We need a compact servo motor with a built-in holding brake and resolver. It drives single axes on small robots and packaging machines, where the motor sits right at the axis and there's little room around it. Plan on 10,000 a year. It has to give 1.33 N m continuously at 1500 rpm and 4 N m for short peaks. With the power off, the brake must hold 2.2 N m. Some customers drive through a belt, so allow 200 N sideways at the middle of the shaft end. Slow moves must be smooth: cogging under 0.03 N m peak to peak. It runs indoors with the shaft horizontal, IP54, for 15,000 hours without service.

The machine side is fixed. The motor centres in a 50 H7 bore, 3 mm deep, and is held by four M5 screws on a 70 mm circle, put in from the motor's side. The shaft end is 14 k6, plain, 30 mm long from the mounting face, with an M5 centre hole. Behind that face the body gets 150 mm. It may reach 33 mm from the shaft axis on three sides and 60 mm on the side where the cables leave. Only the cable connections may reach past that. Keep the mass under 2 kg.

The drive is ours already: 80 V DC bus, up to 57 V and 3.2 A continuous at the motor, 11 A peak, 24 V for the brake, a two-pole resolver input (7 V, 10 kHz) and a temperature input. Its power and signal cables end in M15 quick-lock plugs, with 8 and 12 contacts. After mounting, the fitter must be able to choose where the cables point, over at least 270 degrees. We're a small-motor maker. Our lathes hold grade 7 at best, so anything closer has to be ground.

## Design

**What the axis asks for**

At 1500 rpm, 1.33 N m is 209 W. The drive's 3.2 A sets the torque constant: 1.33 / 3.2 = 0.416 N m/A or more. An 80 V bus gives 80 / √2 = 57 V between phases, so back EMF and winding drop must stay below that.

The belt pull acts 15 mm ahead of the mounting face. With bearing centres at 8.5 and 109.6 mm behind it, the front bearing sees 200 × 124.6 / 101.1 = 246 N and the rear one 46 N.

**Getting the torque into a 58 mm square**

I choose a 54 mm stator with a 29 mm bore and a 50 mm stack. The shear stress in the gap is 1330 / (π × 29² × 50 / 2) = 0.020 N/mm². A 40 mm stack would need a quarter more turns for the same torque per ampere, so thinner wire and a hotter winding.

The stator has twelve teeth, each with its own coil. A distributed winding is the alternative, but its crossing end turns need some 15 mm at each end against about 5 here. That would take the body from 137 mm to about 157 mm, past the limit.

Each coil has 44 turns of 0.56 mm wire. In star this gives 26 V per 1000 rpm and 0.44 N m/A with hot magnets, so 3.2 A makes 1.40 N m. With 42 turns it would make 1.34, and seal drag and iron loss can use up that margin of 1 %. At 1500 rpm the back EMF is 39 V. The hot resistive drop adds about 12 V, which leaves room for the inductive drop.

The rotor has eight poles of NdFeB on a laminated core, with a glass band over them and 0.4 mm of clear gap. Eight poles and twelve teeth cog every 15 degrees. The core is therefore split into two 25 mm packs set 7.5 degrees apart, so that their cogging largely cancels. One sheet shape serves both, because the tab in its bore lies 3.75 degrees off a pole and the rear pack is turned over.

**Where the brake goes**

A 50 mm brake behind the rear bearing would lie between the cable outlet and the winding and block the leads. Its dust would also reach the resolver. I put it between flange and stator, screwed to the flange, which carries its heat into the machine.

Six springs of 32 N press a disc with two linings at a radius of 16.6 mm. At a friction of 0.35 that holds 192 × 2 × 0.0166 × 0.35 = 2.2 N m. The disc slides on a splined hub, keyed to the shaft. The price is service: the front end must come off to change the brake.

**Shaft and bearings**

The front bearing is a sealed 6002, held in the flange between a lip and a circlip, so it fixes the shaft's position. The rear one is a 6000 that slides in its seat against a 40 N wave washer, so heat can lengthen the shaft. Both have C3 clearance, as their tight seats take some up.

With 5.6 kN of dynamic rating, the front bearing lasts (5600 / 246)³ million turns, or about 130,000 hours at 1500 rpm. Grease life will end first.

The shaft is C45. At the front bearing's centre it bends under 200 × 23.5 = 4700 N mm, or 14 MPa on 15 mm. Bearing and core bores set its diameters, not strength.

**A body that can be made straight**

One die-cast pot with the flange in it would save a joint. But 1 degree of draft over 102 mm is 1.8 mm, nearly the whole 2 mm wall beside the stator. The housing is therefore an extruded 6063 profile, sawn and bored. Its corner grooves make room for the machine's M5 screws, and a rib in its bore clocks the stator.

The flange, rear block and cover are A380 die castings. The first two are machined where they seat, seal or take screws, the cover only at its screw holes. Four M3 × 110 screws run from pockets in the flange through the housing into the rear block, so one set clamps both joints. At 0.9 N m each pulls about 1500 N. Friction at the joint then carries 6000 × 0.15 × 0.029 = 26 N m against the 4 N m peak. A dowel at each end clocks the parts.

The stator is shrunk in, 0.10 mm tight.

**One outlet for two cables**

Two separate elbows would sweep through each other on a body this narrow. One bought head carries both M15 sockets on a hollow neck, turns through 300 degrees between stops, and is held by a 150 N wave washer. Fourteen leads pass down its 10.2 mm bore: three phases, earth, two for the brake, two for the thermistor and six for the resolver.

A ring board joins the 24 coil ends. Power and signal leads plug into it through a window in the rear bearing wall. The brake's pair runs in a channel behind the top tooth and ends on two pins, which enter the brake's socket as the flange goes home. Nobody has to reach into the closed motor.

**Resolver**

The drive fixes a two-pole resolver; I take a size 15. Its stator turns in a 37.02 mm seat for zeroing. One motor pole pair is 90 degrees, so its three clamps are spaced unevenly to leave the header room to swing.

**Making the rest at 10,000 a year**

- Sheets are stamped: 143 of 0.35 mm for the stator, 100 of 0.5 mm for the rotor. The stator's are welded in three grooves; the rotor's interlock in the die.
- The insulators are moulded in PPS-GF40, because they touch a hot winding and soldered pins. One mould serves both ends.
- The brake hub is sintered, as its teeth are straight along the pressing direction.
- Shaft, spacers and balance rings are turned, and the shaft's seats ground.
- The four long screws are headed, the resolver's clamps stamped, and the cover gasket cut from sheet.
- Bearings, brake, resolver, connector, magnets, plugs, O-rings and circlips are bought.

**Order of assembly and service**

1. Wind and impregnate the stator, and slide it into the housing, heated to 180 °C.
2. Build the rotor, with brake hub, spacer and rear bearing.
3. Release the brake with 24 V and slide it on until its disc takes the hub's teeth. Press on the flange with its bearing, fit the shaft circlip, and screw the brake to the flange.
4. Fit the rear block, guide in the rotor and tighten the four long screws.
5. Mount the connector, plug in the leads, and fit and zero the resolver from the open rear.
6. Close the cover.

Four cover screws give access to the resolver, plugs and earth.

**Check against the brief**

Two changes called for below are not yet in the model: stronger brake springs with a magnet to match, as it still has the 32 N springs, and a tighter stator fit.

- 1.33 N m at 1500 rpm: to be tested. The winding makes an estimated 1.40, which leaves 5 % for seal drag and iron loss. The 44 turns fill 66 % of the room beside the winder's needle; whether the slots take them in 0.56 mm wire has to be tried, as thinner wire runs hotter. Winding temperature, estimated at 120 to 135 °C, is to be tested; the thermistor trips at 145 °C.
- 4 N m peak: estimated at 4.3 at 11 A, a tenth less than 0.44 × 11 = 4.8 because the iron saturates; to be tested, and only below rated speed. At 11 A the cold winding, 2.9 ohm between phases, drops 11 × 2.9 × 0.87 = 28 V, and with 39 V of back EMF at 1500 rpm that is more than 57 V. Does the buyer need the 4 N m at 1500 rpm too? Fewer turns can't give it: cut far enough for 57 V, they make only about 4.3 × 57 / 67 = 3.7 N m at 11 A.
- Drive: the sockets match, M15 with 8 and 12 contacts, and so do the 24 V brake and the two-pole resolver for 7 V at 10 kHz. Does the temperature input take a PTC thermistor? The buyer has to say. At rated load 39 + 12 V leaves room under 57 V; the inductive drop is to be tested.
- Brake 2.2 N m: missed, as the springs hold it only if the friction reaches 0.35, with nothing to spare. A hanging load would drop if the friction fell short, so before release the brake needs stronger springs, sized with a margin for the lowest friction its maker guarantees. Hot and on low voltage, the coil pulls an estimated 230 N against 192 N of springs, which is a thin margin already. At a friction of 0.28 the springs would need 2.2 / (2 × 0.0166 × 0.28) = 237 N, more than the coil pulls. So a stronger magnet has to be worked out with them, which may take some of the 13 mm of length still free. The holding torque is then to be tested.
- Cogging: estimated at 0.024 N m; to be tested.
- Belt pull of 200 N: met. The front bearing's life is worked out above. The shaft is weakest at its circlip groove, 14.3 mm across, where 200 × 19 = 3800 N mm gives 13 MPa. Even four times that for the notch, 53 MPa, is far below the 200 MPa or more that C45 bears in endless bending.
- 15,000 hours: met for bearing fatigue; grease life is to be tested.
- IP54: O-rings and gaskets close the body's joints, but at the shaft only the bearing's own seal keeps water out. To be tested; if water gets past, the flange must be changed to take a shaft seal.
- Length 137 mm of 150, sides 29.5 mm of 33, cable side 53.5 mm of 60: met.
- Mass, 1.7 to 1.8 kg against 2 kg: met.
- Swivel, 300 degrees for the 270 asked: met.
- Machine interface: met, with a pilot 2.5 mm high for the 3 mm bore, four 5.5 mm holes on 70 mm, and a plain 14 k6 shaft end, 30 mm long with an M5 centre hole. The pilot is turned to h7, so it can have up to 0.05 mm of play in the H7 bore.

Weak spots, of which I accept all but the first:

- At the worst tolerances the stator is only 0.045 mm tight, and 75 K of heating takes (23 − 12) × 10⁻⁶ × 54 × 75 = 0.045 mm. Most pairs keep a grip, but the worst has none left to hold the 4 N m peak. This stays open: before release the sheets need a closer diameter or the housing a smaller bore, sized so that the hot fit still carries the peak.
- The wall outside the long screws is only 1.1 mm.
- The rear block's square upper corners stand behind the two upper mounting screws, so those need a ball-ended or short key from the side. Its lower bevels pass 1.4 mm from the other two screws' axes, so a straight 4 mm key has to go in slightly tilted there.

design.py (build123d, millimetres) builds the pieces and their assembly, and ends with product, the parts list, where each made piece names the folder of its shop programs. Its other words: bodies: what moves as one, the first standing still; joins: how the copies of a body hold; joints: a tree, each at 0 in the pose drawn; after: joints that move first; holds_by: the pair that keeps a setting, or hand, or load; stops: copies that meet at the end of a range; springs: their two ends; cables: drawn only; order: each copy with the way it comes from, and how far; show: about six seconds of the product at work; stands: false if it is held, hung or bolted down; mounted: what a wall, door or bench holds; in_place: wound, tied or threaded where it sits; yearly: how many are made in a year; spec: the ratings, loads, sizes and flows of such a product; drives: what moves each axis; tools: tool points with their payload; tolerances: datums, sizes and fits that matter, by piece. Part 1 of 3:

FILE: design.py
"""Servo motor, 58 mm frame: 1.33 N m at 1500 rpm, with holding brake, resolver and a swivelling twin connector."""
import functools
import math

from build123d import *

# The motor's pieces are drawn along their own z, which runs from the flange face to the rear; their y is up.

FIT = 0.04  # a spigot's clearance, on the diameter
LEAD_IN = 0.4
BREAK = 0.2
EDGE_BREAK = 0.3  # chamfer on the cut edges of flange and rear block that a hand meets
STOCK = 0.4  # on cast faces that are machined

# Front flange: pilot 50 h7, four holes 5.5 on a 70 circle
FLANGE, FLANGE_T, FLANGE_R, FLANGE_DRAFT = 59, 7, 4, 1.5
AXIS_HEIGHT = FLANGE / 2
PILOT_D, PILOT_H, PILOT_CHAMFER = 50, 2.5, 0.6
UNDERCUT_W, UNDERCUT_DEPTH = 0.9, 0.2
BOLT_CIRCLE, BOLT_HOLE = 70, 5.5
RECESS_D, RECESS_FLOOR, LIP_D = 36, 1.5, 25
TIE_X, TIE_Y, TIE_HOLE, TIE_L = 26.2, 17, 3.4, 110  # the four screws run through to the rear block
TIE_SHANK, TIE_THREAD_L = 2.9, 10
POCKET_W, POCKET_DEPTH, POCKET_FLARE = 6.5, 4, 0.4  # the flare breaks the edges where a pocket opens to the side
HUB_D, HUB_END, WEB_Z = 39.6, 16, 4  # bearing hub and the floor of the coring round it
SPIGOT_D, SPIGOT_L, FLANGE_SPIGOT_BORE = 55, 4, 48.4
DOWEL_AT, DOWEL_D, DOWEL_L, DOWEL_OUT, DOWEL_HOLE = (16.5, 25.5), 2.5, 10, 4.4, 2.6  # one at each end of the housing clocks flange and rear block
BOSS_D, RIB_T, RIB_L = 7, 2, 8  # the ribs tie the hub to the spigot
SEAL_BORE, SEAL_CORD, SEAL_GROOVE_W, SEAL_GROOVE_D, SEAL_LAND = 53, 1, 1.3, 53.4, 1.3  # O-rings 53 x 1

# Bearings 6002 and 6000 (bore, outside, width, inner ring's shoulder), with C3 clearance for their tight seats, and their rings
FRONT_BEARING, FRONT_BEARING_Z = (15, 32, 9, 20.4), 4
REAR_BEARING, REAR_BEARING_Z = (10, 26, 8, 15.1), 105.6
FRONT_BEARING_BORE = FRONT_BEARING[1] - 0.012  # M7
BEARING_SEAL_D, BEARING_SEAL_T = 28, 0.8
FRONT_BEARING_END = FRONT_BEARING_Z + FRONT_BEARING[2]
REAR_BEARING_END = REAR_BEARING_Z + REAR_BEARING[2]
LIP_RELIEF_D, LIP_RELIEF = 28.4, 0.4  # the lip touches the outer ring only
SHAFT_CLIP = dict(groove=14.3, t=1, lug=3.6, back=2.2)  # DIN 471 15 x 1
NECK_CLIP = dict(groove=13.4, t=1, back=1.5, gap=2)  # snap ring without lugs
BORE_CLIP = dict(groove=33.7, t=1.2, lug=5.4, back=3.2)  # DIN 472 32 x 1.2
CLIP_PLAY = 0.1
PRELOAD_WASHER = dict(outer=25.6, inner=21.4, t=0.3, high=1.4)  # free height 2.6, 40 N
NECK_WASHER = dict(outer=17.6, inner=14.4, t=0.6, high=0.8)  # free height 1, 150 N: the swivel holds 0.5 N m

# Housing
BODY, HOUSING_END = 58, 109
GROOVE_AT, GROOVE_R, EDGE_R = 20, 4.5, 1.5  # corner grooves leave room for the mounting bolts
PROFILE_BORE = 53
KEY_RIB_W, KEY_RIB_AT, KEY_RIB_R = 2.6, 25.4, 0.4  # extruded along the bore's floor; it clocks the stator by its front insulator
GATE_RELIEF, GATE_RELIEF_R = 0.4, 12  # a flute extruded along the bore's side clears the front insulator's gate vestige, which stands up to 0.5 proud
LABEL_L, LABEL_W, LABEL_R, LABEL_T, LABEL_Z = 60, 25, 2, 0.1, 55.5

# Rear block and cover
BLOCK_END, BLOCK_TOP, BEVEL, BLOCK_DRAFT = 133, 35, 10.5, 1
BLOCK_SPIGOT_BORE, BLOCK_HUB_D, WALL_FRONT, WALL_REAR = 51.4, 31.4, 114.5, 120
BEARING_FLOOR, WALL_HOLE = REAR_BEARING_END + PRELOAD_WASHER["high"], 21
CHAMBER, CHAMBER_TOP, CHAMBER_BEVEL, CORE_DRAFT = 24.7, 28.6, 42.4, 2.5
WINDOW_W, WINDOW_X, WINDOW_LOW, WINDOW_END = 21.4, 1.9, 16.8, 112  # the plugs reach the ring board through the bearing wall
CORING_WALL, CORING_LEG, CORING_END = 2.2, 13.4, 111.5  # pockets in the upper corners
EARTH_AT, EARTH_Z, EARTH_FACE_D, EARTH_WEB_W = (-13.2, 21.4), 122.5, 6.2, 5  # a boss that is spot-faced and left bare; a web ties it to the cover screw's boss
COVER_END, COVER_TOP, COVER_SCREW = 137, 32, 20.3
COVER_GASKET_T, GASKET_HOLE = 1, 3.2
LEDGE_L, LEDGE_W, LEDGE_H = 26, 1.2, 0.8  # the cover seats on four ledges, with its gasket squeezed by a fifth
COVER_LIP_D, COVER_LIP_H, COVER_LIP_T, COVER_WALL = 48, 1.4, 1.6, 2
COVER_LUG_W, COVER_LUG_Y, COVER_LUG_H = 6, (24.6, 27.4), 3.2  # fits only the chamber's taller top, so cover and gasket go on one way
REAR_WIDTH = BODY - 2 * (BLOCK_END - HOUSING_END) * math.tan(math.radians(BLOCK_DRAFT))

# Stator: 12 teeth, 4 coils a phase, in star: 2.9 ohm, 26 V per 1000 rpm, 0.44 N m/A with the magnets at 100 C
TEETH, STATOR_D, STATOR_BORE = 12, 54, 29
SHRINK_FIT = 0.1  # the stator stays gripped when the housing is hot
SHEET, SHEETS, STACK_Z = 0.35, 143, 47
STACK = SHEET * SHEETS
STACK_END = STACK_Z + STACK
TOOTH_W, TOOTH_NECK, SLOT_FLOOR, SLOT_MOUTH, TIP_T = 3.8, 15.6, 24.1, 1.8, 0.5
SLOT_R, LINER_T, SEPARATOR_T = 0.4, 0.2, 0.25
# The winder's 1.3 needle runs down a lane in each slot; 44 turns, 0.61 over the enamel, fill 66 % of the 19.5 mm2 beside it
NEEDLE_LANE, TURNS, WIRE_D, COIL_FROM, COIL_TO = 1.5, 44, 0.56, TOOTH_NECK + 0.25, SLOT_FLOOR - 0.25
NOTCH_W, NOTCH_AT, LEAD_NOTCH, PEG_NOTCHES = 2.2, 25.3, 90, (210, 330)  # channels behind three teeth, for the brake leads and the insulators' pegs
WELD_GROOVE_D, WELD_GROOVE_AT = 2, 27.5  # behind three other teeth
SLEEVE_W, SLEEVE_H, SLEEVE_WALL = 2.1, 1.2, 0.2  # round the brake leads
INSULATOR_D, INSULATOR_T, FENCE_T, FENCE_H, INNER_FENCE_H, PEG_T, PEG_H, MOULD_DRAFT = 52.5, 1, 1.1, 5, 3.2, 0.85, 2, 0.75
OUTER_FENCE_W, INNER_FENCE_W, POST_W, POST_H = 4.2, 4, 9, 3.4
# Each post holds two pins: at the rear they take the coil's ends into the ring board; at the front the top post's pair is the brake's plug
PIN_D, PIN_AT, PIN_PITCH, PIN_DEPTH, PIN_KNURL, COIL_PIN_L, BRAKE_PIN_L = 0.8, 25.05, 6.4, 2.4, 0.04, 5.6, 10
BOARD_D, BOARD_BORE, BOARD_T = 53.2, 30, 1
BOARD_Z = STACK_END + FENCE_H
BOARD_PEGS, BOARD_PEG_D, BOARD_PEG_H, BOARD_PEG_HOLE = (0, 180, 240), 1, 2, 1.1  # taller than the pins and unevenly set, so the board goes on one way
PIN_HOLE, TAIL_PROUD, FIRST_COIL = 1.1, 0.6, 90
PHASES = "WVU"  # from the first coil on; fed in the order U, V, W, the shaft turns clockwise seen from the drive end, as IEC 60034-8 has it
SENSOR_AT, SENSOR_PITCH, SENSOR_HOLE = (21.7, 135), 2, 0.7  # radius, degrees
BRAKE_PAD_AT, BRAKE_PAD_PITCH, BRAKE_PAD_HOLE = 25.5, 1.4, 0.6

# Keyed plugs inside the motor, and their headers; each has a friction latch, which isn't drawn
POWER_PLUG = dict(ways=3, pitch=2.5, pin=0.8, thick=3.2, high=11, entry=6, length=15)
SIGNAL_PLUG = dict(ways=4, pitch=1.5, pin=0.4, thick=2.6, high=11, entry=6, length=15)
RESOLVER_PLUG = dict(ways=6, pitch=1.25, pin=0.3, thick=2.2, high=5, entry=3.5, length=6)
SHROUD_T, PLUG_PLAY, PLUG_GRIP, PLUG_KEY = 0.6, 0.1, 0.02, 0.9
HEADER_R, POWER_HEADER_AT, SIGNAL_HEADER_AT = 21.6, 70, 98  # on the ring board; degrees

# Rotor: 8 poles under glass bands, 0.4 clear of the stator
# Two packs, half a cogging period apart, and crowned magnets keep the cogging under 2 % of the rated torque, peak to peak
POLES, CORE_FLATS, CORE_BORE, CORE_FIT, PRESS_FIT = 8, 22, 16, 0.03, 0.02
ROTOR_SHEET, PACK_SHEETS, STEP_SKEW = 0.5, 50, 7.5
PACK = ROTOR_SHEET * PACK_SHEETS
CORE_KEYWAY_W, CORE_KEYWAY_FLOOR, CORE_TAB_PLAY = 3, 7, 0.04  # the sheets' tab lies half the step off a pole; the rear pack is turned over
INTERLOCK_D, INTERLOCK_H, INTERLOCK_R = 1.2, 0.25, 9.9  # half-sheared pegs, by which the die stacks each pack
MAGNET_D, MAGNET_W, MAGNET_CROWN, BAND_T, BALANCE_D, BALANCE_T = 27.8, 8.6, 11, 0.2, 27.6, 3

# Shaft: 14 k6 x 30, with a DIN 332 D centre hole M5
SHAFT_D, SHAFT_OUT, SHAFT_CHAMFER, SEAT_FIT = 14, 30, 0.7, 0.006
CENTRE_D, CENTRE_THREAD, CENTRE_THREAD_L, CENTRE_DRILL, CENTRE_DRILL_L = 7.5, 5, 12.5, 4.2, 17
COLLAR_D, COLLAR_Z, SHOULDER_D, TAIL_CENTRE_D = 18, 42.6, 12.6, 3
CORE_SEAT = (STACK_Z - BALANCE_T, STACK_Z + 2 * PACK + BALANCE_T + 0.5)
TAIL_D, TAIL_Z, RING_SEAT_D, RING_SEAT_Z, SHAFT_END = 9.5, REAR_BEARING_END - 0.2, 8.52, 124, 132.5
KEY_W, KEY_L, KEY_Z, KEYWAY_DEPTH, HUB_KEYWAY = 4, 8, 38.2, 2.5, 1.8  # DIN 6885 A

# Brake: six springs of 32 N clamp a disc with two linings at R16.6, 2.2 N m
# Its magnet lies against the flange and its hub behind, so the inner pole has 306 mm2. It pulls 345 N cold, and 230 N at 120 C on 21.6 V
BRAKE_D, BRAKE_BORE, BRAKE_CIRCLE, BRAKE_SLEEVE, BRAKE_PILOT_H = 50, 19, 44, 5, 1.2
END_PLATE_T, DISC_D, DISC_T, LINING_BORE, ARMATURE_T, BRAKE_GAP = 2, 38.4, 3, 27.6, 3, 0.15
ARMATURE_Z = 30.5
POLE_Z, DISC_Z = ARMATURE_Z - BRAKE_GAP, ARMATURE_Z + ARMATURE_T
END_PLATE_Z = DISC_Z + DISC_T
BRAKE_END = END_PLATE_Z + END_PLATE_T
BRAKE_COIL = (27.4, 39, 11)  # bore, outside, depth
SPRING_D, SPRING_WIRE, SPRING_L, SPRING_ANGLES = 4, 0.7, 9, (0, 60, 120, 180, 240, 300)  # free length 12.3
BRAKE_SOCKET_W, BRAKE_SOCKET_Y, BRAKE_SOCKET_Z = 9, 22.6, (22, 40)  # it takes the stator's two pins as the flange goes home
THIRDS = (30, 150, 270)
SPLINE_TEETH, SPLINE_ROOT, SPLINE_TIP, SPLINE_W, SPLINE_PLAY = 12, 24, 26.4, 2.7, 0.05  # 0.45 degrees of backlash
BRAKE_HUB_Z, BRAKE_HUB_BORE, HUB_FIT, SPACER_D = 33.8, 15.5, 0.015, 18.2

# Resolver, size 15
RESOLVER_D, RESOLVER_Z, RESOLVER_L, RESOLVER_RIM, RESOLVER_NECK = 37, 117, 16, 3, 33.4
RESOLVER_ROTOR_D, RESOLVER_GAP, RESOLVER_BORE, RESOLVER_INSET = 20, 0.3, 9.52, 0.5
RESOLVER_SEAT_D = RESOLVER_D + 0.02  # centres the stator, and lets it turn for zeroing
RESOLVER_SPACER_D, TOLERANCE_RING_L, RESOLVER_HEADER = 13, 8, (18.5, 120.5)  # header: radius, z
CLAMP_CIRCLE, CLAMP_D, CLAMP_FLAT, CLAMP_T, CLAMP_HOLE = 42, 8, 2.8, 1.2, 2.7
CLAMP_HEEL, CLAMP_RELIEF = 22.6, 0.4  # each clamp bridges from its heel to the rim, so its screw always squeezes the rim
# For zeroing, the header swings through a whole pole pair in the wide space between two clamps. It stands at the far end, where its leads are longest
CLAMP_ANGLES, RESOLVER_TURN = (40, 145, 250), -80

# Twin connector with two M15 quick-lock sockets; its pieces are drawn upright about the swivel, from the block's top
SWIVEL_Z, SWIVEL_RANGE = 122, 150
PORT_D, PORT_DEPTH = 13, 11.5
BASE, BASE_H, BASE_SCREW, BASE_COLLAR_D, BASE_COLLAR_H = 22, 2.6, 9, 20.6, 3.2
GASKET_T, GASKET_GAP = 0.5, 0.4  # under the base, free and squeezed
NECK_D, NECK_BORE, NECK_SEAL_Z, FLOOR_Z = 14, 10.2, 4.9, 6.6
STOP_R, STOP_H, STOP_HALF = (8.2, 9.4), 1, 7.5  # lug that ends the swivel
SOCKET_PITCH, SOCKET_Z, HOOD_R, HOOD_WALL = 20, 9.4, 9.1, 1.3
HOOD_TOP = SOCKET_Z + HOOD_R
MOUTH_Y, HOOD_FRONT, WEB_FRONT, WEB_R, LID_SCREW_Y = -44.5, -33.5, -18, 16, -12.5
PANEL_Z = HOOD_TOP - 0.5  # the flat between the two tubes lies below their crowns
TAIL_R, TAIL_Y, TAPER, TAIL_BEVEL = 14, -3.4, 22, 0.6  # the hood's rounded rear, behind which a base screw goes straight in, and the angle of its flanks
SKIRT_Z, SKIRT_R = 5, (15.5, 21)  # the underside clears the base's screws
SEAM = ((12, 17.2), (-9, 11.8), (-29, 0))  # between hood and body
WAIST_R, WAIST_TOP, WAIST_Y = 10.6, 12, (-3, -12)  # the body is round behind, below the hood
HOOD_RIBS = ((42, -9), (24, -12), (4, -15), (-16, -20), (-36, -24))  # degrees above the side, where each ends
DIMPLE_D, DIMPLE_Y = 3.2, -31
LID_SCREW = dict(d=4, head=7.5, length=8, star=(3.9, 2.8), depth=1.5)  # ISO 14581, T20
BARREL_D, BARREL_BORE, BARREL_L, BARREL_COLLAR = 16, 14.4, 17.5, 9
INSERT_BORE, INSERT_FLOOR, INSERT_END = 12.6, 9, 18  # from the mouth
CONTACT_TIP, CONTACT_END = 2.5, 19.5
SIGNAL_PINS = [(4.6, 15 + 30 * k) for k in range(12)]  # radius, degrees
POWER_PINS = {"U": (4.3, 45), "V": (4.3, 90), "W": (4.3, 135), "PE": (4.5, 270)}
BRAKE_PINS = [(4.6, a) for a in (350, 310, 230, 190)]
EARTH_SPRING_W, EARTH_SPRING_T, EARTH_SPRING_H, EARTH_SPRING_TIP = 1.8, 0.3, 1.5, 4  # bonds the earth contact to the metal head

UP = (Align.CENTER, Align.CENTER, Align.MIN)
DOWN = (Align.CENTER, Align.CENTER, Align.MAX)
TIE_POINTS = [(i * TIE_X, j * TIE_Y) for i in (1, -1) for j in (1, -1)]
COVER_POINTS = [(i * COVER_SCREW, j * COVER_SCREW) for i in (1, -1) for j in (1, -1)]
BASE_POINTS = [(i * BASE_SCREW, j * BASE_SCREW) for i in (1, -1) for j in (1, -1)]
# Tapped holes: thread, tap drill, thread's depth, drill's depth
BRAKE_TAP, TIE_TAP, COVER_TAP, EARTH_TAP = (3, 2.5, 9, 10.5), (3, 2.5, 6, 7), (3, 2.5, 7.5, 8.5), (3, 2.5, 5.5, 6.4)
CLAMP_TAP, BASE_TAP = (2.5, 2.05, 6.5, 7.5), (2, 1.6, 4.2, 5)


def polar(radius, degrees):
    return radius * math.cos(math.radians(degrees)), radius * math.sin(math.radians(degrees))


def swung(point, degrees):
    c, s = polar(1, degrees)
    return point[0] * c - point[1] * s, point[0] * s + point[1] * c


def lean(height, degrees):
    return height * math.tan(math.radians(degrees))


def outline(points, plane=Plane.XY):
    """A closed outline through points; a third number rounds that corner."""
    area = sum(a[0] * b[1] - a[1] * b[0] for a, b in zip(points, points[1:] + points[:1]))
    with BuildSketch(plane) as sketch:
        Polygon(*[p[:2] for p in (points if area > 0 else points[::-1])], align=None)
        for x, y, radius in (p for p in points if len(p) == 3):
            fillet(sketch.vertices().sort_by_distance((x, y, 0))[0], radius)
    return sketch.sketch


def half_section(points):
    """The outline (radius, z) of a round feature."""
    return outline(points, Plane.XZ)


def ring_section(bore, outside, start, end, edge=0.0):
    a, b = bore / 2, outside / 2
    if not edge:
        return half_section([(a, start), (b, start), (b, end), (a, end)])
    return half_section([(a + edge, start), (b - edge, start), (b, start + edge), (b, end - edge), (b - edge, end), (a + edge, end), (a, end - edge), (a, start + edge)])


def tapped_hole(thread, drill, thread_depth, drill_depth):
    """What tap and drill take away, from z = 0 downward."""
    with BuildPart() as hole:
        revolve(half_section([(0, 0), (thread / 2, 0), (thread / 2, -thread_depth), (drill / 2, -thread_depth), (drill / 2, -drill_depth), (0, -drill_depth - lean(drill / 2, 20))]), Axis.Z)
    return hole.part


SHIELD_DOWEL, HOUSING_DOWEL = (DOWEL_HOLE, DOWEL_OUT + 0.6), (DOWEL_D - PRESS_FIT, DOWEL_L - DOWEL_OUT + 0.6)  # holes: diameter, depth
DOWEL_MOUTH = 3.5


def dowel_hole(d, depth):
    """A blind hole with a spotted mouth, from z = 0 downward."""
    with BuildPart() as hole:
        revolve(half_section([(0, 0), (DOWEL_MOUTH / 2, 0), (d / 2, lean((d - DOWEL_MOUTH) / 2, 31)), (d / 2, -depth), (0, -depth - lean(d / 2, 20))]), Axis.Z)
    return hole.part


def spigot_profile(face, way):
    """A spigot with its O-ring groove and lead-in, from its root on face to its end."""
    r, root = (SPIGOT_D - FIT) / 2, SEAL_GROOVE_D / 2
    steps = [(r, 0), (r, SEAL_LAND), (root, SEAL_LAND), (root, SEAL_LAND + SEAL_GROOVE_W), (r, SEAL_LAND + SEAL_GROOVE_W), (r, SPIGOT_L - LEAD_IN), (r - LEAD_IN, SPIGOT_L)]
    return [(radius, face + way * z) for radius, z in steps]


# ---------------------------------------------------------------- housings
@functools.cache
def flange_casting():
    front, back, ring_end, hub_end = -PILOT_H - STOCK, FLANGE_T + STOCK, FLANGE_T + SPIGOT_L + STOCK, HUB_END + STOCK
    seat, width = FRONT_BEARING[1] / 2, FLANGE + 2 * lean(STOCK, FLANGE_DRAFT)
    with BuildPart() as casting:
        with BuildSketch(Plane.XY.offset(-STOCK)):
            RectangleRounded(width, width, FLANGE_R)
        extrude(amount=back + STOCK, taper=FLANGE_DRAFT)
        fillet(casting.edges().group_by(Axis.Z)[-1], 1)
        revolve(half_section([(0, front), (PILOT_D / 2 + STOCK, front), (PILOT_D / 2 + STOCK + 0.15, -STOCK, 0.8), (PILOT_D / 2 + 2, -STOCK), (PILOT_D / 2 + 2, 0), (0, 0)]), Axis.Z)
        revolve(half_section([(0, back), (SPIGOT_D / 2 + STOCK + 0.15, back), (SPIGOT_D / 2 + STOCK, ring_end), (0, ring_end)]), Axis.Z)
        revolve(half_section([(0, WEB_Z), (FLANGE_SPIGOT_BORE / 2 - 0.45, WEB_Z, 1), (FLANGE_SPIGOT_BORE / 2, ring_end), (0, ring_end)]), Axis.Z, mode=Mode.SUBTRACT)
        revolve(half_section([(0, WEB_Z - 1), (HUB_D / 2 + 1.5, WEB_Z - 1), (HUB_D / 2 + 1.5, WEB_Z), (HUB_D / 2 + 0.6, WEB_Z, 0.8), (HUB_D / 2, hub_end), (0, hub_end)]), Axis.Z)
        with Locations(*[(*polar(BRAKE_CIRCLE / 2, a), WEB_Z - 1) for a in THIRDS]):
            Cone(BOSS_D / 2 + 0.6, BOSS_D / 2, hub_end - WEB_Z + 1, align=UP)
        with BuildSketch(Plane.XY.offset(WEB_Z - 1)):
            with PolarLocations(BRAKE_CIRCLE / 2, 3, THIRDS[0] + 60):
                Rectangle(RIB_L, RIB_T + 0.8)
        extrude(amount=FLANGE_T - WEB_Z + 3, taper=3)
        revolve(half_section([(0, front), (RECESS_D / 2 - 0.3, front), (RECESS_D / 2 - 0.55, RECESS_FLOOR, 0.8), (LIP_D / 2 - 0.5, RECESS_FLOOR), (LIP_D / 2 - 0.35, FRONT_BEARING_Z - STOCK),
                              (seat - 0.85, FRONT_BEARING_Z - STOCK, 0.8), (seat - 0.3, hub_end), (0, hub_end)]), Axis.Z, mode=Mode.SUBTRACT)
    return casting.part


FLANGE_FRONT = [(PILOT_D / 2 - PILOT_CHAMFER, -PILOT_H), (PILOT_D / 2, -PILOT_H + PILOT_CHAMFER), (PILOT_D / 2, -UNDERCUT_W), (PILOT_D / 2 - UNDERCUT_DEPTH, -UNDERCUT_W), (PILOT_D / 2 - UNDERCUT_DEPTH, 0)]
RECESS_END = RECESS_FLOOR - 0.8
FLANGE_SEAT = [(FRONT_BEARING_BORE / 2 + LEAD_IN, HUB_END), (FRONT_BEARING_BORE / 2, HUB_END - LEAD_IN), (FRONT_BEARING_BORE / 2, FRONT_BEARING_Z), (LIP_RELIEF_D / 2, FRONT_BEARING_Z),
               (LIP_RELIEF_D / 2 - LIP_RELIEF, FRONT_BEARING_Z - LIP_RELIEF), (LIP_D / 2, FRONT_BEARING_Z - LIP_RELIEF), (LIP_D / 2, RECESS_FLOOR - 0.5)]
LIP_CHAMFER = [(LIP_D / 2 + 0.5, RECESS_FLOOR), (LIP_D / 2, RECESS_FLOOR + 0.5)]
RECESS_CHAMFER = [(RECESS_D / 2, EDGE_BREAK - PILOT_H), (RECESS_D / 2 + EDGE_BREAK, -PILOT_H)]


def face_at(part, z):
    """The largest flat face at that height."""
    return part.faces().filter_by(Plane.XY).filter_by_position(Axis.Z, z - 0.01, z + 0.01).sort_by(SortBy.AREA)[-1]


def make_front_flange():
    ring_end, far = FLANGE_T + SPIGOT_L, FLANGE
    with BuildPart() as flange:
        add(flange_casting())
        revolve(half_section([(0, -PILOT_H - 1), (0, RECESS_END), (RECESS_D / 2, RECESS_END), *RECESS_CHAMFER, *FLANGE_FRONT, (far, 0), (far, -PILOT_H - 1)]), Axis.Z, mode=Mode.SUBTRACT)
        revolve(half_section([(far, FLANGE_T), *spigot_profile(FLANGE_T, 1), (SPIGOT_D / 2 - 1.6, ring_end), (SPIGOT_D / 2 - 1.6, HUB_END + 1), (far, HUB_END + 1)]), Axis.Z, mode=Mode.SUBTRACT)
        revolve(half_section([(0, HUB_END + 1), (far, HUB_END + 1), (far, HUB_END), *FLANGE_SEAT, (0, RECESS_FLOOR - 0.5)]), Axis.Z, mode=Mode.SUBTRACT)
        revolve(half_section([(0, RECESS_FLOOR), *LIP_CHAMFER, (0, LIP_CHAMFER[-1][1])]), Axis.Z, mode=Mode.SUBTRACT)
        revolve(ring_section(LIP_D, BORE_CLIP["groove"], FRONT_BEARING_END, FRONT_BEARING_END + BORE_CLIP["t"] + CLIP_PLAY), Axis.Z, mode=Mode.SUBTRACT)
        with BuildSketch():
            with Locations(*[(x + math.copysign(POCKET_W / 2, x), y) for x, y in TIE_POINTS]):
                SlotCenterToCenter(POCKET_W, POCKET_W)
            with Locations(*[(math.copysign(FLANGE / 2, x), y) for x, y in TIE_POINTS]):
                RegularPolygon(POCKET_W / 2 + POCKET_FLARE, 4)
        extrude(amount=POCKET_DEPTH, mode=Mode.SUBTRACT)
        chamfer(face_at(flange, 0).outer_wire().edges(), EDGE_BREAK)
        with Locations(*TIE_POINTS):
            Cylinder(TIE_HOLE / 2, FLANGE_T, align=UP, mode=Mode.SUBTRACT)
        with PolarLocations(BOLT_CIRCLE / 2, 4, 45):
            Cylinder(BOLT_HOLE / 2, FLANGE_T, align=UP, mode=Mode.SUBTRACT)
            Cone(BOLT_HOLE / 2 + EDGE_BREAK, BOLT_HOLE / 2, EDGE_BREAK, align=UP, mode=Mode.SUBTRACT)
            with Locations((0, 0, FLANGE_T)):
                Cone(BOLT_HOLE / 2, BOLT_HOLE / 2 + EDGE_BREAK, EDGE_BREAK, align=DOWN, mode=Mode.SUBTRACT)
        with Locations(*[(*polar(BRAKE_CIRCLE / 2, a), HUB_END) for a in THIRDS]):
            add(tapped_hole(*BRAKE_TAP), mode=Mode.SUBTRACT)
        with Locations((*DOWEL_AT, FLANGE_T)):
            add(dowel_hole(*SHIELD_DOWEL), mode=Mode.SUBTRACT)
    return flange.part


def housing_outline():
    corner = [(BODY / 2, GROOVE_AT, EDGE_R), (GROOVE_AT, GROOVE_AT, GROOVE_R), (GROOVE_AT, BODY / 2, EDGE_R)]
    return outline([(*swung(p, a), p[2]) for a in (0, 90, 180, 270) for p in corner])


def profile_bore():
    with BuildSketch() as sketch:
        Circle(PROFILE_BORE / 2)
        with Locations((GATE_RELIEF_R - PROFILE_BORE / 2 - GATE_RELIEF, 0)):
            Circle(GATE_RELIEF_R)
        with Locations((0, -KEY_RIB_AT)):
            RectangleRounded(KEY_RIB_W, KEY_RIB_W, KEY_RIB_R, align=(Align.CENTER, Align.MAX), mode=Mode.SUBTRACT)
    return sketch.sketch


SPIGOT_SEAT_L = SPIGOT_L + 1
HOUSING_FRONT_BORE = [(SPIGOT_D / 2 + LEAD_IN, FLANGE_T), (SPIGOT_D / 2, FLANGE_T + 2 * LEAD_IN), (SPIGOT_D / 2, FLANGE_T + SPIGOT_SEAT_L), (PROFILE_BORE / 2 + BREAK, FLANGE_T + SPIGOT_SEAT_L + 1),
                      (PROFILE_BORE / 2 + BREAK, HUB_END + 1), (0, HUB_END + 1)]  # the key rib is bored away round the brake's bosses
HOUSING_REAR_BORE = [(SPIGOT_D / 2 + LEAD_IN, HOUSING_END), (SPIGOT_D / 2, HOUSING_END - 2 * LEAD_IN), (SPIGOT_D / 2, HOUSING_END - SPIGOT_SEAT_L), ((STATOR_D - SHRINK_FIT) / 2, HOUSING_END - SPIGOT_SEAT_L - 1),
                     ((STATOR_D - SHRINK_FIT) / 2, STACK_Z), (0, STACK_Z)]


def make_housing():
    with BuildPart() as housing:
        with BuildSketch(Plane.XY.offset(FLANGE_T)):
            add(housing_outline())
            add(profile_bore(), mode=Mode.SUBTRACT)
            with Locations(*TIE_POINTS):
                Circle(TIE_HOLE / 2, mode=Mode.SUBTRACT)
        extrude(amount=HOUSING_END - FLANGE_T)
        revolve(half_section([(0, FLANGE_T), *HOUSING_FRONT_BORE]), Axis.Z, mode=Mode.SUBTRACT)
        revolve(half_section([(0, HOUSING_END), *HOUSING_REAR_BORE]), Axis.Z, mode=Mode.SUBTRACT)
        with Locations(Location((*DOWEL_AT, FLANGE_T), (180, 0, 0)), (*DOWEL_AT, HOUSING_END)):
            add(dowel_hole(*HOUSING_DOWEL), mode=Mode.SUBTRACT)
    return housing.part


def bevelled(half, top, bevel_sum, radius, square_top=False):
    """Corners of an outline that is bevelled along |x| + |y| = bevel_sum."""
    upper = [(half, top)] if square_top else [(half, bevel_sum - half), (bevel_sum - top, top)]
    right = [(bevel_sum - half, -half), (half, half - bevel_sum), *upper]
    return [(x, y, radius) for x, y in right] + [(-x, y, radius) for x, y in right[::-1]]


COVER_BEVEL = REAR_WIDTH - BEVEL + 0.25
BLOCK_NOSE = HOUSING_END - SPIGOT_L
FRONT_CORE = [(BLOCK_HUB_D / 2, BLOCK_NOSE - STOCK), (BLOCK_SPIGOT_BORE / 2, BLOCK_NOSE - STOCK), (BLOCK_SPIGOT_BORE / 2 - 0.55, WALL_FRONT, 1), (BLOCK_HUB_D / 2 + 0.55, WALL_FRONT, 1)]


@functools.cache
def block_casting():
    front, back, nose = HOUSING_END - STOCK, BLOCK_END + STOCK, BLOCK_NOSE
    seat = REAR_BEARING[1] / 2
    with BuildPart() as casting:
        extrude(outline(bevelled(BODY / 2, BLOCK_TOP + 2 * STOCK, BODY - BEVEL, 0.8, True), Plane.XY.offset(front)), back - front, taper=BLOCK_DRAFT)
        revolve(half_section([(0, front), (SPIGOT_D / 2 + STOCK + 0.15, front), (SPIGOT_D / 2 + STOCK, nose - STOCK), (0, nose - STOCK)]), Axis.Z)
        revolve(half_section(FRONT_CORE), Axis.Z, mode=Mode.SUBTRACT)
        extrude(outline(bevelled(CHAMBER, CHAMBER_TOP, CHAMBER_BEVEL, 3), Plane.XY.offset(back)), WALL_REAR - back, taper=CORE_DRAFT, mode=Mode.SUBTRACT)
        with Locations(*[(x, y, WALL_REAR) for x, y in COVER_POINTS]):
            Cone(BOSS_D / 2 + 0.6, BOSS_D / 2, back - WALL_REAR, align=UP)
        with Locations((*EARTH_AT, WALL_REAR)):
            Cone(EARTH_FACE_D / 2 + 0.15, EARTH_FACE_D / 2 - 0.1, EARTH_Z + STOCK - WALL_REAR, align=UP)
        with BuildSketch(Plane.XY.offset(WALL_REAR)):
            SlotCenterPoint((Vector(EARTH_AT) + Vector(-COVER_SCREW, COVER_SCREW)) / 2, EARTH_AT, EARTH_WEB_W)
        extrude(amount=EARTH_Z + STOCK - WALL_REAR, taper=5)
        with BuildSketch(Plane.XY.offset(WALL_REAR)):
            with Locations(*[Location((*polar(CLAMP_HEEL, a), 0), (0, 0, a)) for a in CLAMP_ANGLES]):
                RectangleRounded(CLAMP_D, CLAMP_D + 1, 0.8, align=(Align.MAX, Align.CENTER))
        extrude(amount=-CLAMP_RELIEF, taper=10, mode=Mode.SUBTRACT)
        window_top = CHAMBER_TOP - 1
        with BuildSketch(Plane.XY.offset(WALL_REAR)):
            with Locations((WINDOW_X, (window_top + WINDOW_LOW) / 2)):
                RectangleRounded(WINDOW_W, window_top - WINDOW_LOW, 1.5)
        extrude(amount=WINDOW_END - WALL_REAR, taper=CORE_DRAFT, mode=Mode.SUBTRACT)
        x, y = REAR_WIDTH / 2 - CORING_WALL, BLOCK_TOP - CORING_WALL
        for side in (1, -1):
            corner = outline([(side * x, y, 1.5), (side * (x - CORING_LEG), y, 1.5), (side * x, y - CORING_LEG, 1.5)], Plane.XY.offset(back))
            extrude(corner, CORING_END - back, taper=2, mode=Mode.SUBTRACT)
        revolve(half_section([(0, nose - STOCK), (seat - 0.3, nose - STOCK), (seat - 0.8, BEARING_FLOOR - STOCK, 0.8), (WALL_HOLE / 2 - 0.35, BEARING_FLOOR - STOCK), (WALL_HOLE / 2 - 0.5, RESOLVER_Z + STOCK),
                              (RESOLVER_D / 2 - 0.55, RESOLVER_Z + STOCK, 0.8), (RESOLVER_D / 2 - 0.35, WALL_REAR), (0, WALL_REAR)]), Axis.Z, mode=Mode.SUBTRACT)
    return casting.part


BLOCK_BEARING_SEAT = [(REAR_BEARING[1] / 2 + LEAD_IN, BLOCK_NOSE), ((REAR_BEARING[1] + 0.01) / 2, BLOCK_NOSE + LEAD_IN), ((REAR_BEARING[1] + 0.01) / 2, BEARING_FLOOR), (WALL_HOLE / 2, BEARING_FLOOR), (WALL_HOLE / 2, RESOLVER_Z)]
RESOLVER_SEAT = [(RESOLVER_SEAT_D / 2 + LEAD_IN, WALL_REAR), (RESOLVER_SEAT_D / 2, WALL_REAR - LEAD_IN), (RESOLVER_SEAT_D / 2, RESOLVER_Z), (WALL_HOLE / 2, RESOLVER_Z)]


def coring_rims(rear_face):
    return rear_face.inner_wires().sort_by(Axis.Y)[-2:]


def make_rear_block():
    far = BODY
    top = Plane((0, BLOCK_TOP, SWIVEL_Z), x_dir=(1, 0, 0), z_dir=(0, 1, 0))
    with BuildPart() as block:
        add(block_casting())
        revolve(half_section([(0, BLOCK_NOSE - 1), (far, BLOCK_NOSE - 1), (far, HOUSING_END), *spigot_profile(HOUSING_END, -1), *BLOCK_BEARING_SEAT[:-1], *RESOLVER_SEAT[::-1], (0, WALL_REAR)]), Axis.Z, mode=Mode.SUBTRACT)
        split(bisect_by=Plane.XY.offset(BLOCK_END), keep=Keep.BOTTOM)
        split(bisect_by=top, keep=Keep.BOTTOM)
        front, rear, seat = face_at(block, HOUSING_END), face_at(block, BLOCK_END), block.faces().sort_by(Axis.Y)[-1]
        rims, sides = [front.outer_wire(), rear.outer_wire(), *coring_rims(rear)], seat.edges().sort_by(Axis.X)
        chamfer([*[edge for rim in rims for edge in rim.edges()], sides[0], sides[-1]], EDGE_BREAK)
        with Locations(top):
            Cylinder(PORT_D / 2, PORT_DEPTH, align=DOWN, mode=Mode.SUBTRACT)
            Cone(PORT_D / 2, PORT_D / 2 + LEAD_IN, LEAD_IN, align=DOWN, mode=Mode.SUBTRACT)
            with Locations(*BASE_POINTS):
                add(tapped_hole(*BASE_TAP), mode=Mode.SUBTRACT)
        with Locations(*[Location((x, y, HOUSING_END), (180, 0, 0)) for x, y in TIE_POINTS]):
            add(tapped_hole(*TIE_TAP), mode=Mode.SUBTRACT)
        with Locations(Location((*DOWEL_AT, HOUSING_END), (180, 0, 0))):
            add(dowel_hole(*SHIELD_DOWEL), mode=Mode.SUBTRACT)
        with Locations(*[(x, y, BLOCK_END) for x, y in COVER_POINTS]):
            add(tapped_hole(*COVER_TAP), mode=Mode.SUBTRACT)
        with Locations(*[(*polar(CLAMP_CIRCLE / 2, a), WALL_REAR) for a in CLAMP_ANGLES]):
            add(tapped_hole(*CLAMP_TAP), mode=Mode.SUBTRACT)
        with Locations((*EARTH_AT, EARTH_Z)):
            Cylinder(EARTH_FACE_D / 2, STOCK, align=UP, mode=Mode.SUBTRACT)
            add(tapped_hole(*EARTH_TAP), mode=Mode.SUBTRACT)
    return block.part


COVER_Z = BLOCK_END + LEDGE_H
COVER_CORNERS = bevelled(REAR_WIDTH / 2, COVER_TOP, COVER_BEVEL, 1)
GASKET_CORNERS = bevelled(REAR_WIDTH / 2 - LEDGE_W - BREAK, COVER_TOP - LEDGE_W - BREAK, COVER_BEVEL, 1)
COUNTERSINK_D = 6.8  # for ISO 10642 M3


@functools.cache
def cover_casting():
    lip, floor = COVER_LIP_D / 2, COVER_END - COVER_WALL
    with BuildPart() as casting:
        extrude(outline(COVER_CORNERS, Plane.XY.offset(COVER_Z)), COVER_END - COVER_Z, taper=2.5)
        fillet(casting.edges().group_by(Axis.Z)[-1], 0.5)
        with BuildSketch(Plane.XY.offset(COVER_Z)):
            with PolarLocations(REAR_WIDTH / 2, 3, 180, 270):
                Rectangle(LEDGE_W, LEDGE_L, align=(Align.MAX, Align.CENTER))
            with Locations((0, COVER_TOP)):
                Rectangle(LEDGE_L, LEDGE_W, align=(Align.CENTER, Align.MAX))
        extrude(amount=-LEDGE_H, taper=5)
        with BuildSketch(Plane.XY.offset(COVER_Z)):
            with Locations((0, sum(COVER_LUG_Y) / 2)):
                RectangleRounded(COVER_LUG_W, COVER_LUG_Y[1] - COVER_LUG_Y[0], 1)
        extrude(amount=-COVER_LUG_H, taper=5)
        revolve(half_section([(0, COVER_Z), (lip, COVER_Z), (lip - 0.15, COVER_Z - COVER_LIP_H, 0.4), (0, COVER_Z - COVER_LIP_H)]), Axis.Z)
        revolve(half_section([(0, COVER_Z - COVER_LIP_H), (lip - COVER_LIP_T - 0.15, COVER_Z - COVER_LIP_H), (lip - COVER_LIP_T - 0.45, floor, 1), (0, floor)]), Axis.Z, mode=Mode.SUBTRACT)
    return casting.part


def make_rear_cover():
    with BuildPart() as cover:
        add(cover_casting())
        with Locations(*[(x, y, COVER_END) for x, y in COVER_POINTS]):
            CounterSinkHole(TIE_HOLE / 2, COUNTERSINK_D / 2, counter_sink_angle=90)
    return cover.part


def gasket_opening():
    with BuildSketch() as sketch:
        Circle(COVER_LIP_D / 2 + 0.05)
        RectangleRounded(COVER_LUG_W + 2 * BREAK, COVER_LUG_Y[1] + BREAK, 1, align=(Align.CENTER, Align.MIN))
    return sketch.sketch


def make_cover_gasket():
    with BuildPart() as gasket:
        with BuildSketch():
            add(outline(GASKET_CORNERS))
            add(gasket_opening(), mode=Mode.SUBTRACT)
            with Locations(*COVER_POINTS):
                Circle(GASKET_HOLE / 2, mode=Mode.SUBTRACT)
        extrude(amount=COVER_GASKET_T)
    return gasket.part


def make_rating_label():
    with BuildPart() as label:
        with BuildSketch():
            RectangleRounded(LABEL_L, LABEL_W, LABEL_R)
        extrude(amount=LABEL_T)
    return label.part


# ---------------------------------------------------------------- plugs
def plug_ways(ways, pitch, **_):
    return [(k - (ways - 1) / 2) * pitch for k in range(ways)]


def plug_section(ways, pitch, thick, grow=0.0, **_):
    """Its ways lie along y; one cut corner keys it."""
    x, y, key = thick / 2 + grow, ways * pitch / 2 + grow, PLUG_KEY + grow / 2
    return outline([(-x, -y), (x, -y), (x, y - key), (x - key, y), (-x, y)])


def header(kind, tail=0.0):
    """A shroud that stands on z = 0, with its pins."""
    floor = kind["high"] - kind["entry"]
    with BuildPart() as shroud:
        extrude(plug_section(**kind, grow=PLUG_PLAY + SHROUD_T), kind["high"])
        with BuildSketch(Plane.XY.offset(floor)):
            add(plug_section(**kind, grow=PLUG_PLAY))
        extrude(amount=kind["entry"], mode=Mode.SUBTRACT)
        with Locations(*[(0, y, -tail) for y in plug_ways(**kind)]):
            Cylinder(kind["pin"] / 2, tail + kind["high"] - 1, align=UP)
    return shroud.part


def plug(kind):
    """The crimp housing with its contacts, which grip the pins, where it sits in its header."""
    floor = kind["high"] - kind["entry"]
    with BuildPart() as housing:
        with BuildSketch(Plane.XY.offset(floor)):
            add(plug_section(**kind))
        extrude(amount=kind["length"])
        chamfer(housing.edges().group_by(Axis.Z)[0], 0.3)
        with Locations(*[(0, y, floor) for y in plug_ways(**kind)]):
            Cylinder((kind["pin"] - PLUG_GRIP) / 2, kind["entry"], align=UP, mode=Mode.SUBTRACT)
    return housing.part


def make_power_header():
    return header(POWER_PLUG, BOARD_T + 0.3)


def make_signal_header():
    return header(SIGNAL_PLUG, BOARD_T + 0.3)


def make_power_plug():
    return plug(POWER_PLUG)


def make_signal_plug():
    return plug(SIGNAL_PLUG)


def make_resolver_plug():
    return plug(RESOLVER_PLUG)


# ---------------------------------------------------------------- stator
HALF_PITCH = 180 / TEETH
TOOTH_ANGLES = [FIRST_COIL - 2 * HALF_PITCH * k for k in range(TEETH)]
SLOT_ANGLES = [a + HALF_PITCH for a in TOOTH_ANGLES]
SLOT_SIDE = [(STATOR_BORE / 2 + TIP_T, -SLOT_MOUTH / 2), *[swung((radius, TOOTH_W / 2), -HALF_PITCH) for radius in (TOOTH_NECK, SLOT_FLOOR)]]
SLOT_APEX = (SLOT_FLOOR / math.cos(math.radians(HALF_PITCH)), 0)
SLOT_WALL = [*SLOT_SIDE, SLOT_APEX, *[(x, -y) for x, y in SLOT_SIDE[::-1]]]  # from tip to tip, about the slot's centre line
SLOT_CORNERS = [(STATOR_BORE / 2 - 1, -SLOT_MOUTH / 2), SLOT_WALL[0], *[(*p, SLOT_R) for p in SLOT_WALL[1:-1]], SLOT_WALL[-1], (STATOR_BORE / 2 - 1, SLOT_MOUTH / 2)]
PIN_PAIR = [(PIN_AT, side * PIN_PITCH / 2) for side in (1, -1)]  # a coil's start and end, about its tooth's centre line
PIN_POINTS = [swung(p, a) for a in TOOTH_ANGLES for p in PIN_PAIR]
FENCE_AT = SLOT_FLOOR + 0.05
BOARD_PEG_POINTS = [polar(FENCE_AT + FENCE_T / 2, a) for a in BOARD_PEGS]
STACK_NOTCHES = [(NOTCH_W, a) for a in (LEAD_NOTCH, *PEG_NOTCHES)]  # width, degrees
INSULATOR_NOTCHES = [(NOTCH_W, LEAD_NOTCH), (KEY_RIB_W + BREAK, 270)]
WELD_POINTS = [polar(WELD_GROOVE_AT, a) for a in THIRDS]


def notch_corners(width, angle):
    far = STATOR_D / 2 + 0.5
    return [(*swung(p, angle), *p[2:]) for p in [(NOTCH_AT, -width / 2, SLOT_R), (far, -width / 2), (far, width / 2), (NOTCH_AT, width / 2, SLOT_R)]]


def notched_disc(outside, notches):
    with BuildSketch() as sketch:
        Circle(outside / 2)
        for notch in notches:
            add(outline(notch_corners(*notch)), mode=Mode.SUBTRACT)
    return sketch.sketch


def toothed_ring(outside, bore, notches):
    with BuildSketch() as sketch:
        add(notched_disc(outside, notches))
        Circle(bore / 2, mode=Mode.SUBTRACT)
        with PolarLocations(0, TEETH, HALF_PITCH):
            add(outline(SLOT_CORNERS), mode=Mode.SUBTRACT)
    return sketch.sketch


def make_stator_lamination():
    with BuildPart() as lamination:
        with BuildSketch():
            add(toothed_ring(STATOR_D, STATOR_BORE, STACK_NOTCHES))
            with Locations(*WELD_POINTS):
                Circle(WELD_GROOVE_D / 2, mode=Mode.SUBTRACT)
        extrude(amount=SHEET)
    return lamination.part


@functools.cache
def make_end_insulator():
    with BuildPart() as insulator:
        extrude(toothed_ring(INSULATOR_D, STATOR_BORE + 0.2, INSULATOR_NOTCHES), INSULATOR_T)
        with BuildSketch(Plane.XY.offset(INSULATOR_T)):
            with PolarLocations(FENCE_AT, TEETH):
                Rectangle(POST_W, POST_W, align=(Align.MIN, Align.CENTER))
            add(notched_disc(INSULATOR_D, INSULATOR_NOTCHES), mode=Mode.INTERSECT)
        extrude(amount=POST_H - INSULATOR_T)
        with BuildSketch(Plane.XY.offset(POST_H)):
            with PolarLocations(FENCE_AT + FENCE_T / 2, TEETH):
                Rectangle(FENCE_T, OUTER_FENCE_W)
        extrude(amount=FENCE_H - POST_H, taper=MOULD_DRAFT)
        with BuildSketch(Plane.XY.offset(INSULATOR_T)):
            with PolarLocations(TOOTH_NECK + LINER_T - FENCE_T / 2, TEETH):
                Rectangle(FENCE_T, INNER_FENCE_W - 2 * LINER_T)
        extrude(amount=INNER_FENCE_H - INSULATOR_T, taper=MOULD_DRAFT)
        with BuildSketch():
            with Locations(*[Location((*polar(NOTCH_AT + 0.05 + PEG_T / 2, a), 0), (0, 0, a)) for a in PEG_NOTCHES]):
                RectangleRounded(PEG_T, NOTCH_W - 0.1, SLOT_R)
        extrude(amount=-PEG_H, taper=MOULD_DRAFT)
        with Locations(*[(x, y, FENCE_H) for x, y in BOARD_PEG_POINTS]):
            Cylinder(BOARD_PEG_D / 2, BOARD_PEG_H, align=UP)
        chamfer(insulator.edges().group_by(Axis.Z)[-1], 0.25)
        with Locations(*[(x, y, POST_H) for x, y in PIN_POINTS]):
            Hole(PIN_D / 2, PIN_DEPTH)
    return insulator.part


def terminal_pin(length):
    with BuildPart() as pin:
        revolve(half_section([(0, 0), (PIN_D / 4, 0), (PIN_D / 2, LEAD_IN), (PIN_D / 2, length - LEAD_IN), (PIN_D / 4, length), (0, length)]), Axis.Z)
        with BuildSketch(Plane.XY.offset(2 * LEAD_IN)):  # the knurl cuts its own grooves in the post
            with PolarLocations(PIN_D / 2, 4):
                RegularPolygon(PIN_KNURL, 4)
        extrude(amount=PIN_DEPTH - 3 * LEAD_IN)
    return pin.part


def make_coil_pin():
    return terminal_pin(COIL_PIN_L)


def make_brake_pin():
    return terminal_pin(BRAKE_PIN_L)


LINER_L = STACK + 2 * INSULATOR_T


def make_slot_liner():
    with BuildPart() as liner:
        with BuildSketch():
            with BuildLine():
                wall = FilletPolyline(*SLOT_WALL, radius=SLOT_R)
                offset(wall, LINER_T, side=Side.LEFT)
            make_face()
        extrude(amount=LINER_L, dir=(0, 0, 1))
    return liner.part


def make_lead_sleeve():
    with BuildPart() as sleeve:
        with BuildSketch():
            SlotOverall(SLEEVE_W, SLEEVE_H)
            SlotOverall(SLEEVE_W - 2 * SLEEVE_WALL, SLEEVE_H - 2 * SLEEVE_WALL, mode=Mode.SUBTRACT)
        extrude(amount=STACK + 2 * POST_H)
    return sleeve.part


def coil_build(radius):
    """How thick the turns may lie on a tooth at that radius."""
    return lean(radius, HALF_PITCH) - NEEDLE_LANE / 2 / math.cos(math.radians(HALF_PITCH)) - TOOTH_W / 2 - LINER_T


def make_coil():
    inside = TOOTH_W + 2 * LINER_T
    with BuildPart() as coil:
        for radius in (COIL_FROM, COIL_TO):
            with BuildSketch(Plane.YZ.offset(radius)):
                RectangleRounded(inside + 2 * coil_build(radius), LINER_L + 2 * coil_build(radius), coil_build(radius) + 0.3)
        loft(ruled=True)
        Box(2 * STATOR_D, inside, LINER_L, mode=Mode.SUBTRACT)
        with BuildSketch(Plane.XY.offset(STACK / 2 + POST_H)):  # start and end of the wire, wrapped round their pins
            with Locations(*PIN_PAIR):
                Rectangle(PIN_AT - COIL_TO + 1, WIRE_D, align=(Align.MAX, Align.CENTER))
                Circle(PIN_D / 2 + WIRE_D)
                Circle(PIN_D / 2, mode=Mode.SUBTRACT)
        extrude(amount=WIRE_D)
    return coil.part


SEPARATOR_W, SEPARATOR_L, SEPARATOR_R, SEPARATOR_AT = 8, LINER_L + 3, 0.5, 20.3  # drops into the needle's lane, against one coil


def make_phase_separator():
    with BuildPart() as separator:
        with BuildSketch():
            RectangleRounded(SEPARATOR_L, SEPARATOR_W, SEPARATOR_R)
        extrude(amount=SEPARATOR_T)
    return separator.part

SENSOR_PADS = [swung((SENSOR_AT[0], side * SENSOR_PITCH / 2), SENSOR_AT[1]) for side in (1, -1)]
BRAKE_PADS = [swung((BRAKE_PAD_AT, side * BRAKE_PAD_PITCH / 2), LEAD_NOTCH) for side in (-1, 1)]
POWER_PADS = [swung((HEADER_R, y), POWER_HEADER_AT) for y in plug_ways(**POWER_PLUG)]  # U, V, W
SIGNAL_PADS = [swung((HEADER_R, y), SIGNAL_HEADER_AT) for y in plug_ways(**SIGNAL_PLUG)]  # brake, thermistor


def make_ring_board():
    holes = ((PIN_POINTS + POWER_PADS, PIN_HOLE), (SENSOR_PADS + SIGNAL_PADS, SENSOR_HOLE), (BRAKE_PADS, BRAKE_PAD_HOLE), (BOARD_PEG_POINTS, BOARD_PEG_HOLE))
    with BuildPart() as board:
        with BuildSketch():
            Circle(BOARD_D / 2)
            Circle(BOARD_BORE / 2, mode=Mode.SUBTRACT)
            for points, d in holes:
                with Locations(*points):
                    Circle(d / 2, mode=Mode.SUBTRACT)
        extrude(amount=BOARD_T)
    return board.part


def make_thermistor():
    with BuildPart() as sensor:
        Box(2, SENSOR_PITCH + 1, 1.6, align=DOWN)
        fillet(sensor.edges().filter_by(Axis.Z), 0.6)
        with GridLocations(0, SENSOR_PITCH, 1, 2):
            Cylinder(0.2, BOARD_T + TAIL_PROUD, align=UP)
    return sensor.part


# ---------------------------------------------------------------- rotor
CLIP_GROOVE_Z = FRONT_BEARING_Z - SHAFT_CLIP["t"] - CLIP_PLAY
FRONT_SEAT_D, REAR_SEAT_D, CORE_SEAT_D, HUB_SEAT_D = FRONT_BEARING[0] + SEAT_FIT, REAR_BEARING[0] + SEAT_FIT, CORE_BORE + CORE_FIT, BRAKE_HUB_BORE + HUB_FIT
DRIVE_END_D = SHAFT_D + SEAT_FIT  # the middle of k6
SHAFT_FRONT = [(SHAFT_D / 2 - SHAFT_CHAMFER, -SHAFT_OUT), (DRIVE_END_D / 2, SHAFT_CHAMFER - SHAFT_OUT), (DRIVE_END_D / 2, 0), (FRONT_SEAT_D / 2, LEAD_IN), (FRONT_SEAT_D / 2, BRAKE_HUB_Z),
               (HUB_SEAT_D / 2, BRAKE_HUB_Z + 2 * LEAD_IN), (HUB_SEAT_D / 2, COLLAR_Z), (COLLAR_D / 2 - BREAK, COLLAR_Z), (COLLAR_D / 2, COLLAR_Z + BREAK)]
SHAFT_REAR = [(RING_SEAT_D / 2 - LEAD_IN, SHAFT_END), (RING_SEAT_D / 2, SHAFT_END - LEAD_IN), (RING_SEAT_D / 2, RING_SEAT_Z), (TAIL_D / 2 - BREAK, RING_SEAT_Z), (TAIL_D / 2, RING_SEAT_Z - BREAK), (TAIL_D / 2, TAIL_Z),
              (REAR_SEAT_D / 2, TAIL_Z - 2 * LEAD_IN), (REAR_SEAT_D / 2, REAR_BEARING_Z), (SHOULDER_D / 2, REAR_BEARING_Z), (SHOULDER_D / 2, CORE_SEAT[1]), (CORE_SEAT_D / 2 - BREAK, CORE_SEAT[1]),
              (CORE_SEAT_D / 2, CORE_SEAT[1] - 0.5), (CORE_SEAT_D / 2, CORE_SEAT[0]), (COLLAR_D / 2, CORE_SEAT[0])]
KEYWAY_W, KEYWAY_FLOOR = KEY_W - PRESS_FIT, BRAKE_HUB_BORE / 2 - KEYWAY_DEPTH  # 4 P9, in shaft and hub
CORE_KEYWAY = (STACK_Z - CORE_KEYWAY_W / 2, CORE_SEAT[1] + CORE_KEYWAY_W)  # open at the rear


def make_shaft():
    with BuildPart() as shaft:
        revolve(half_section([(0, -SHAFT_OUT), *SHAFT_FRONT, *SHAFT_REAR[::-1], (0, SHAFT_END)]), Axis.Z)
        revolve(ring_section(SHAFT_CLIP["groove"], COLLAR_D, CLIP_GROOVE_Z, FRONT_BEARING_Z), Axis.Z, mode=Mode.SUBTRACT)
        with Locations(Location((0, 0, -SHAFT_OUT), (180, 0, 0))):
            add(tapped_hole(CENTRE_THREAD, CENTRE_DRILL, CENTRE_THREAD_L, CENTRE_DRILL_L), mode=Mode.SUBTRACT)
            Cone(0, CENTRE_D / 2, lean(CENTRE_D / 2, 60), align=DOWN, mode=Mode.SUBTRACT)
        with Locations((0, 0, SHAFT_END)):
            Cone(0, TAIL_CENTRE_D / 2, lean(TAIL_CENTRE_D / 2, 60), align=DOWN, mode=Mode.SUBTRACT)
        with BuildSketch(Plane((0, KEYWAY_FLOOR, KEY_Z), x_dir=(0, 0, 1), z_dir=(0, 1, 0))):
            SlotOverall(KEY_L, KEYWAY_W)
        extrude(amount=KEY_W, mode=Mode.SUBTRACT)
        with BuildSketch(Plane((0, CORE_KEYWAY_FLOOR, sum(CORE_KEYWAY) / 2), x_dir=(0, 0, 1), z_dir=(0, 1, 0))):
            SlotOverall(CORE_KEYWAY[1] - CORE_KEYWAY[0], CORE_KEYWAY_W)
        extrude(amount=KEY_W, mode=Mode.SUBTRACT)
    return shaft.part


POLE_ANGLES = [STEP_SKEW / 2 + k * 360 / POLES for k in range(POLES)]
CORE_CORNERS = [(*polar(CORE_FLATS / 2 / math.cos(math.pi / POLES), a + 180 / POLES), 0.5) for a in POLE_ANGLES]
INTERLOCK_POINTS = [polar(INTERLOCK_R, a + 180 / POLES) for a in POLE_ANGLES[::2]]
CROWN_CENTRE = MAGNET_D / 2 - MAGNET_CROWN


def core_bore():
    with BuildSketch() as sketch:
        Circle(CORE_BORE / 2)
        with Locations((0, CORE_KEYWAY_FLOOR + 0.15)):
            RectangleRounded(CORE_KEYWAY_W - CORE_TAB_PLAY, CORE_KEYWAY_W, 0.25, align=(Align.CENTER, Align.MIN), mode=Mode.SUBTRACT)
    return sketch.sketch


def rotor_sheet():
    with BuildPart() as sheet:
        with BuildSketch():
            add(outline(CORE_CORNERS))
            add(core_bore(), mode=Mode.SUBTRACT)
        extrude(amount=ROTOR_SHEET)
    return sheet.part


def make_rotor_lamination():
    with BuildPart() as lamination:
        add(rotor_sheet())
        with Locations(*INTERLOCK_POINTS):
            Cylinder((INTERLOCK_D + PRESS_FIT) / 2, ROTOR_SHEET + INTERLOCK_H, align=UP)
            Cylinder(INTERLOCK_D / 2, INTERLOCK_H, align=UP, mode=Mode.SUBTRACT)
    return lamination.part


def make_rotor_end_lamination():
    # Pierced where the others have pegs, so that the pack ends flat.
    with BuildPart() as lamination:
        add(rotor_sheet())
        with Locations(*INTERLOCK_POINTS):
            Hole(INTERLOCK_D / 2)
    return lamination.part


def make_magnet():
    with BuildPart() as magnet:
        with BuildSketch():
            with Locations((CROWN_CENTRE, 0)):
                Circle(MAGNET_CROWN)
            with Locations((CORE_FLATS / 2, 0)):
                Rectangle(MAGNET_D, MAGNET_W, align=(Align.MIN, Align.CENTER), mode=Mode.INTERSECT)
        extrude(amount=PACK)
    return magnet.part


def plain_ring(bore, outside, length, edge=0.0):
    with BuildPart() as ring:
        revolve(ring_section(bore, outside, 0, length, edge), Axis.Z)
    return ring.part


def make_magnet_band():
    # Drawn taut over the crowns of one row.
    with BuildPart() as band:
        with BuildSketch():
            for radius, mode in ((MAGNET_CROWN + BAND_T, Mode.ADD), (MAGNET_CROWN, Mode.SUBTRACT)):
                corner = CROWN_CENTRE + radius / math.cos(math.pi / POLES)
                add(outline([(*polar(corner, a), radius) for a in POLE_ANGLES]), mode=mode)
        extrude(amount=PACK)
    return band.part


BALANCE_RING = (CORE_BORE, BALANCE_D, BALANCE_T, 0.3)  # bore, outside, length, chamfer
BEARING_SPACER = (FRONT_BEARING[0] + 0.1, SPACER_D, BRAKE_HUB_Z - FRONT_BEARING_END, 0.3)
RESOLVER_SPACER = (TAIL_D + 0.2, RESOLVER_SPACER_D, RESOLVER_Z + RESOLVER_INSET - REAR_BEARING_END, 0.3)  # its bore passes over the tolerance ring


def make_balance_ring():
    return plain_ring(*BALANCE_RING)
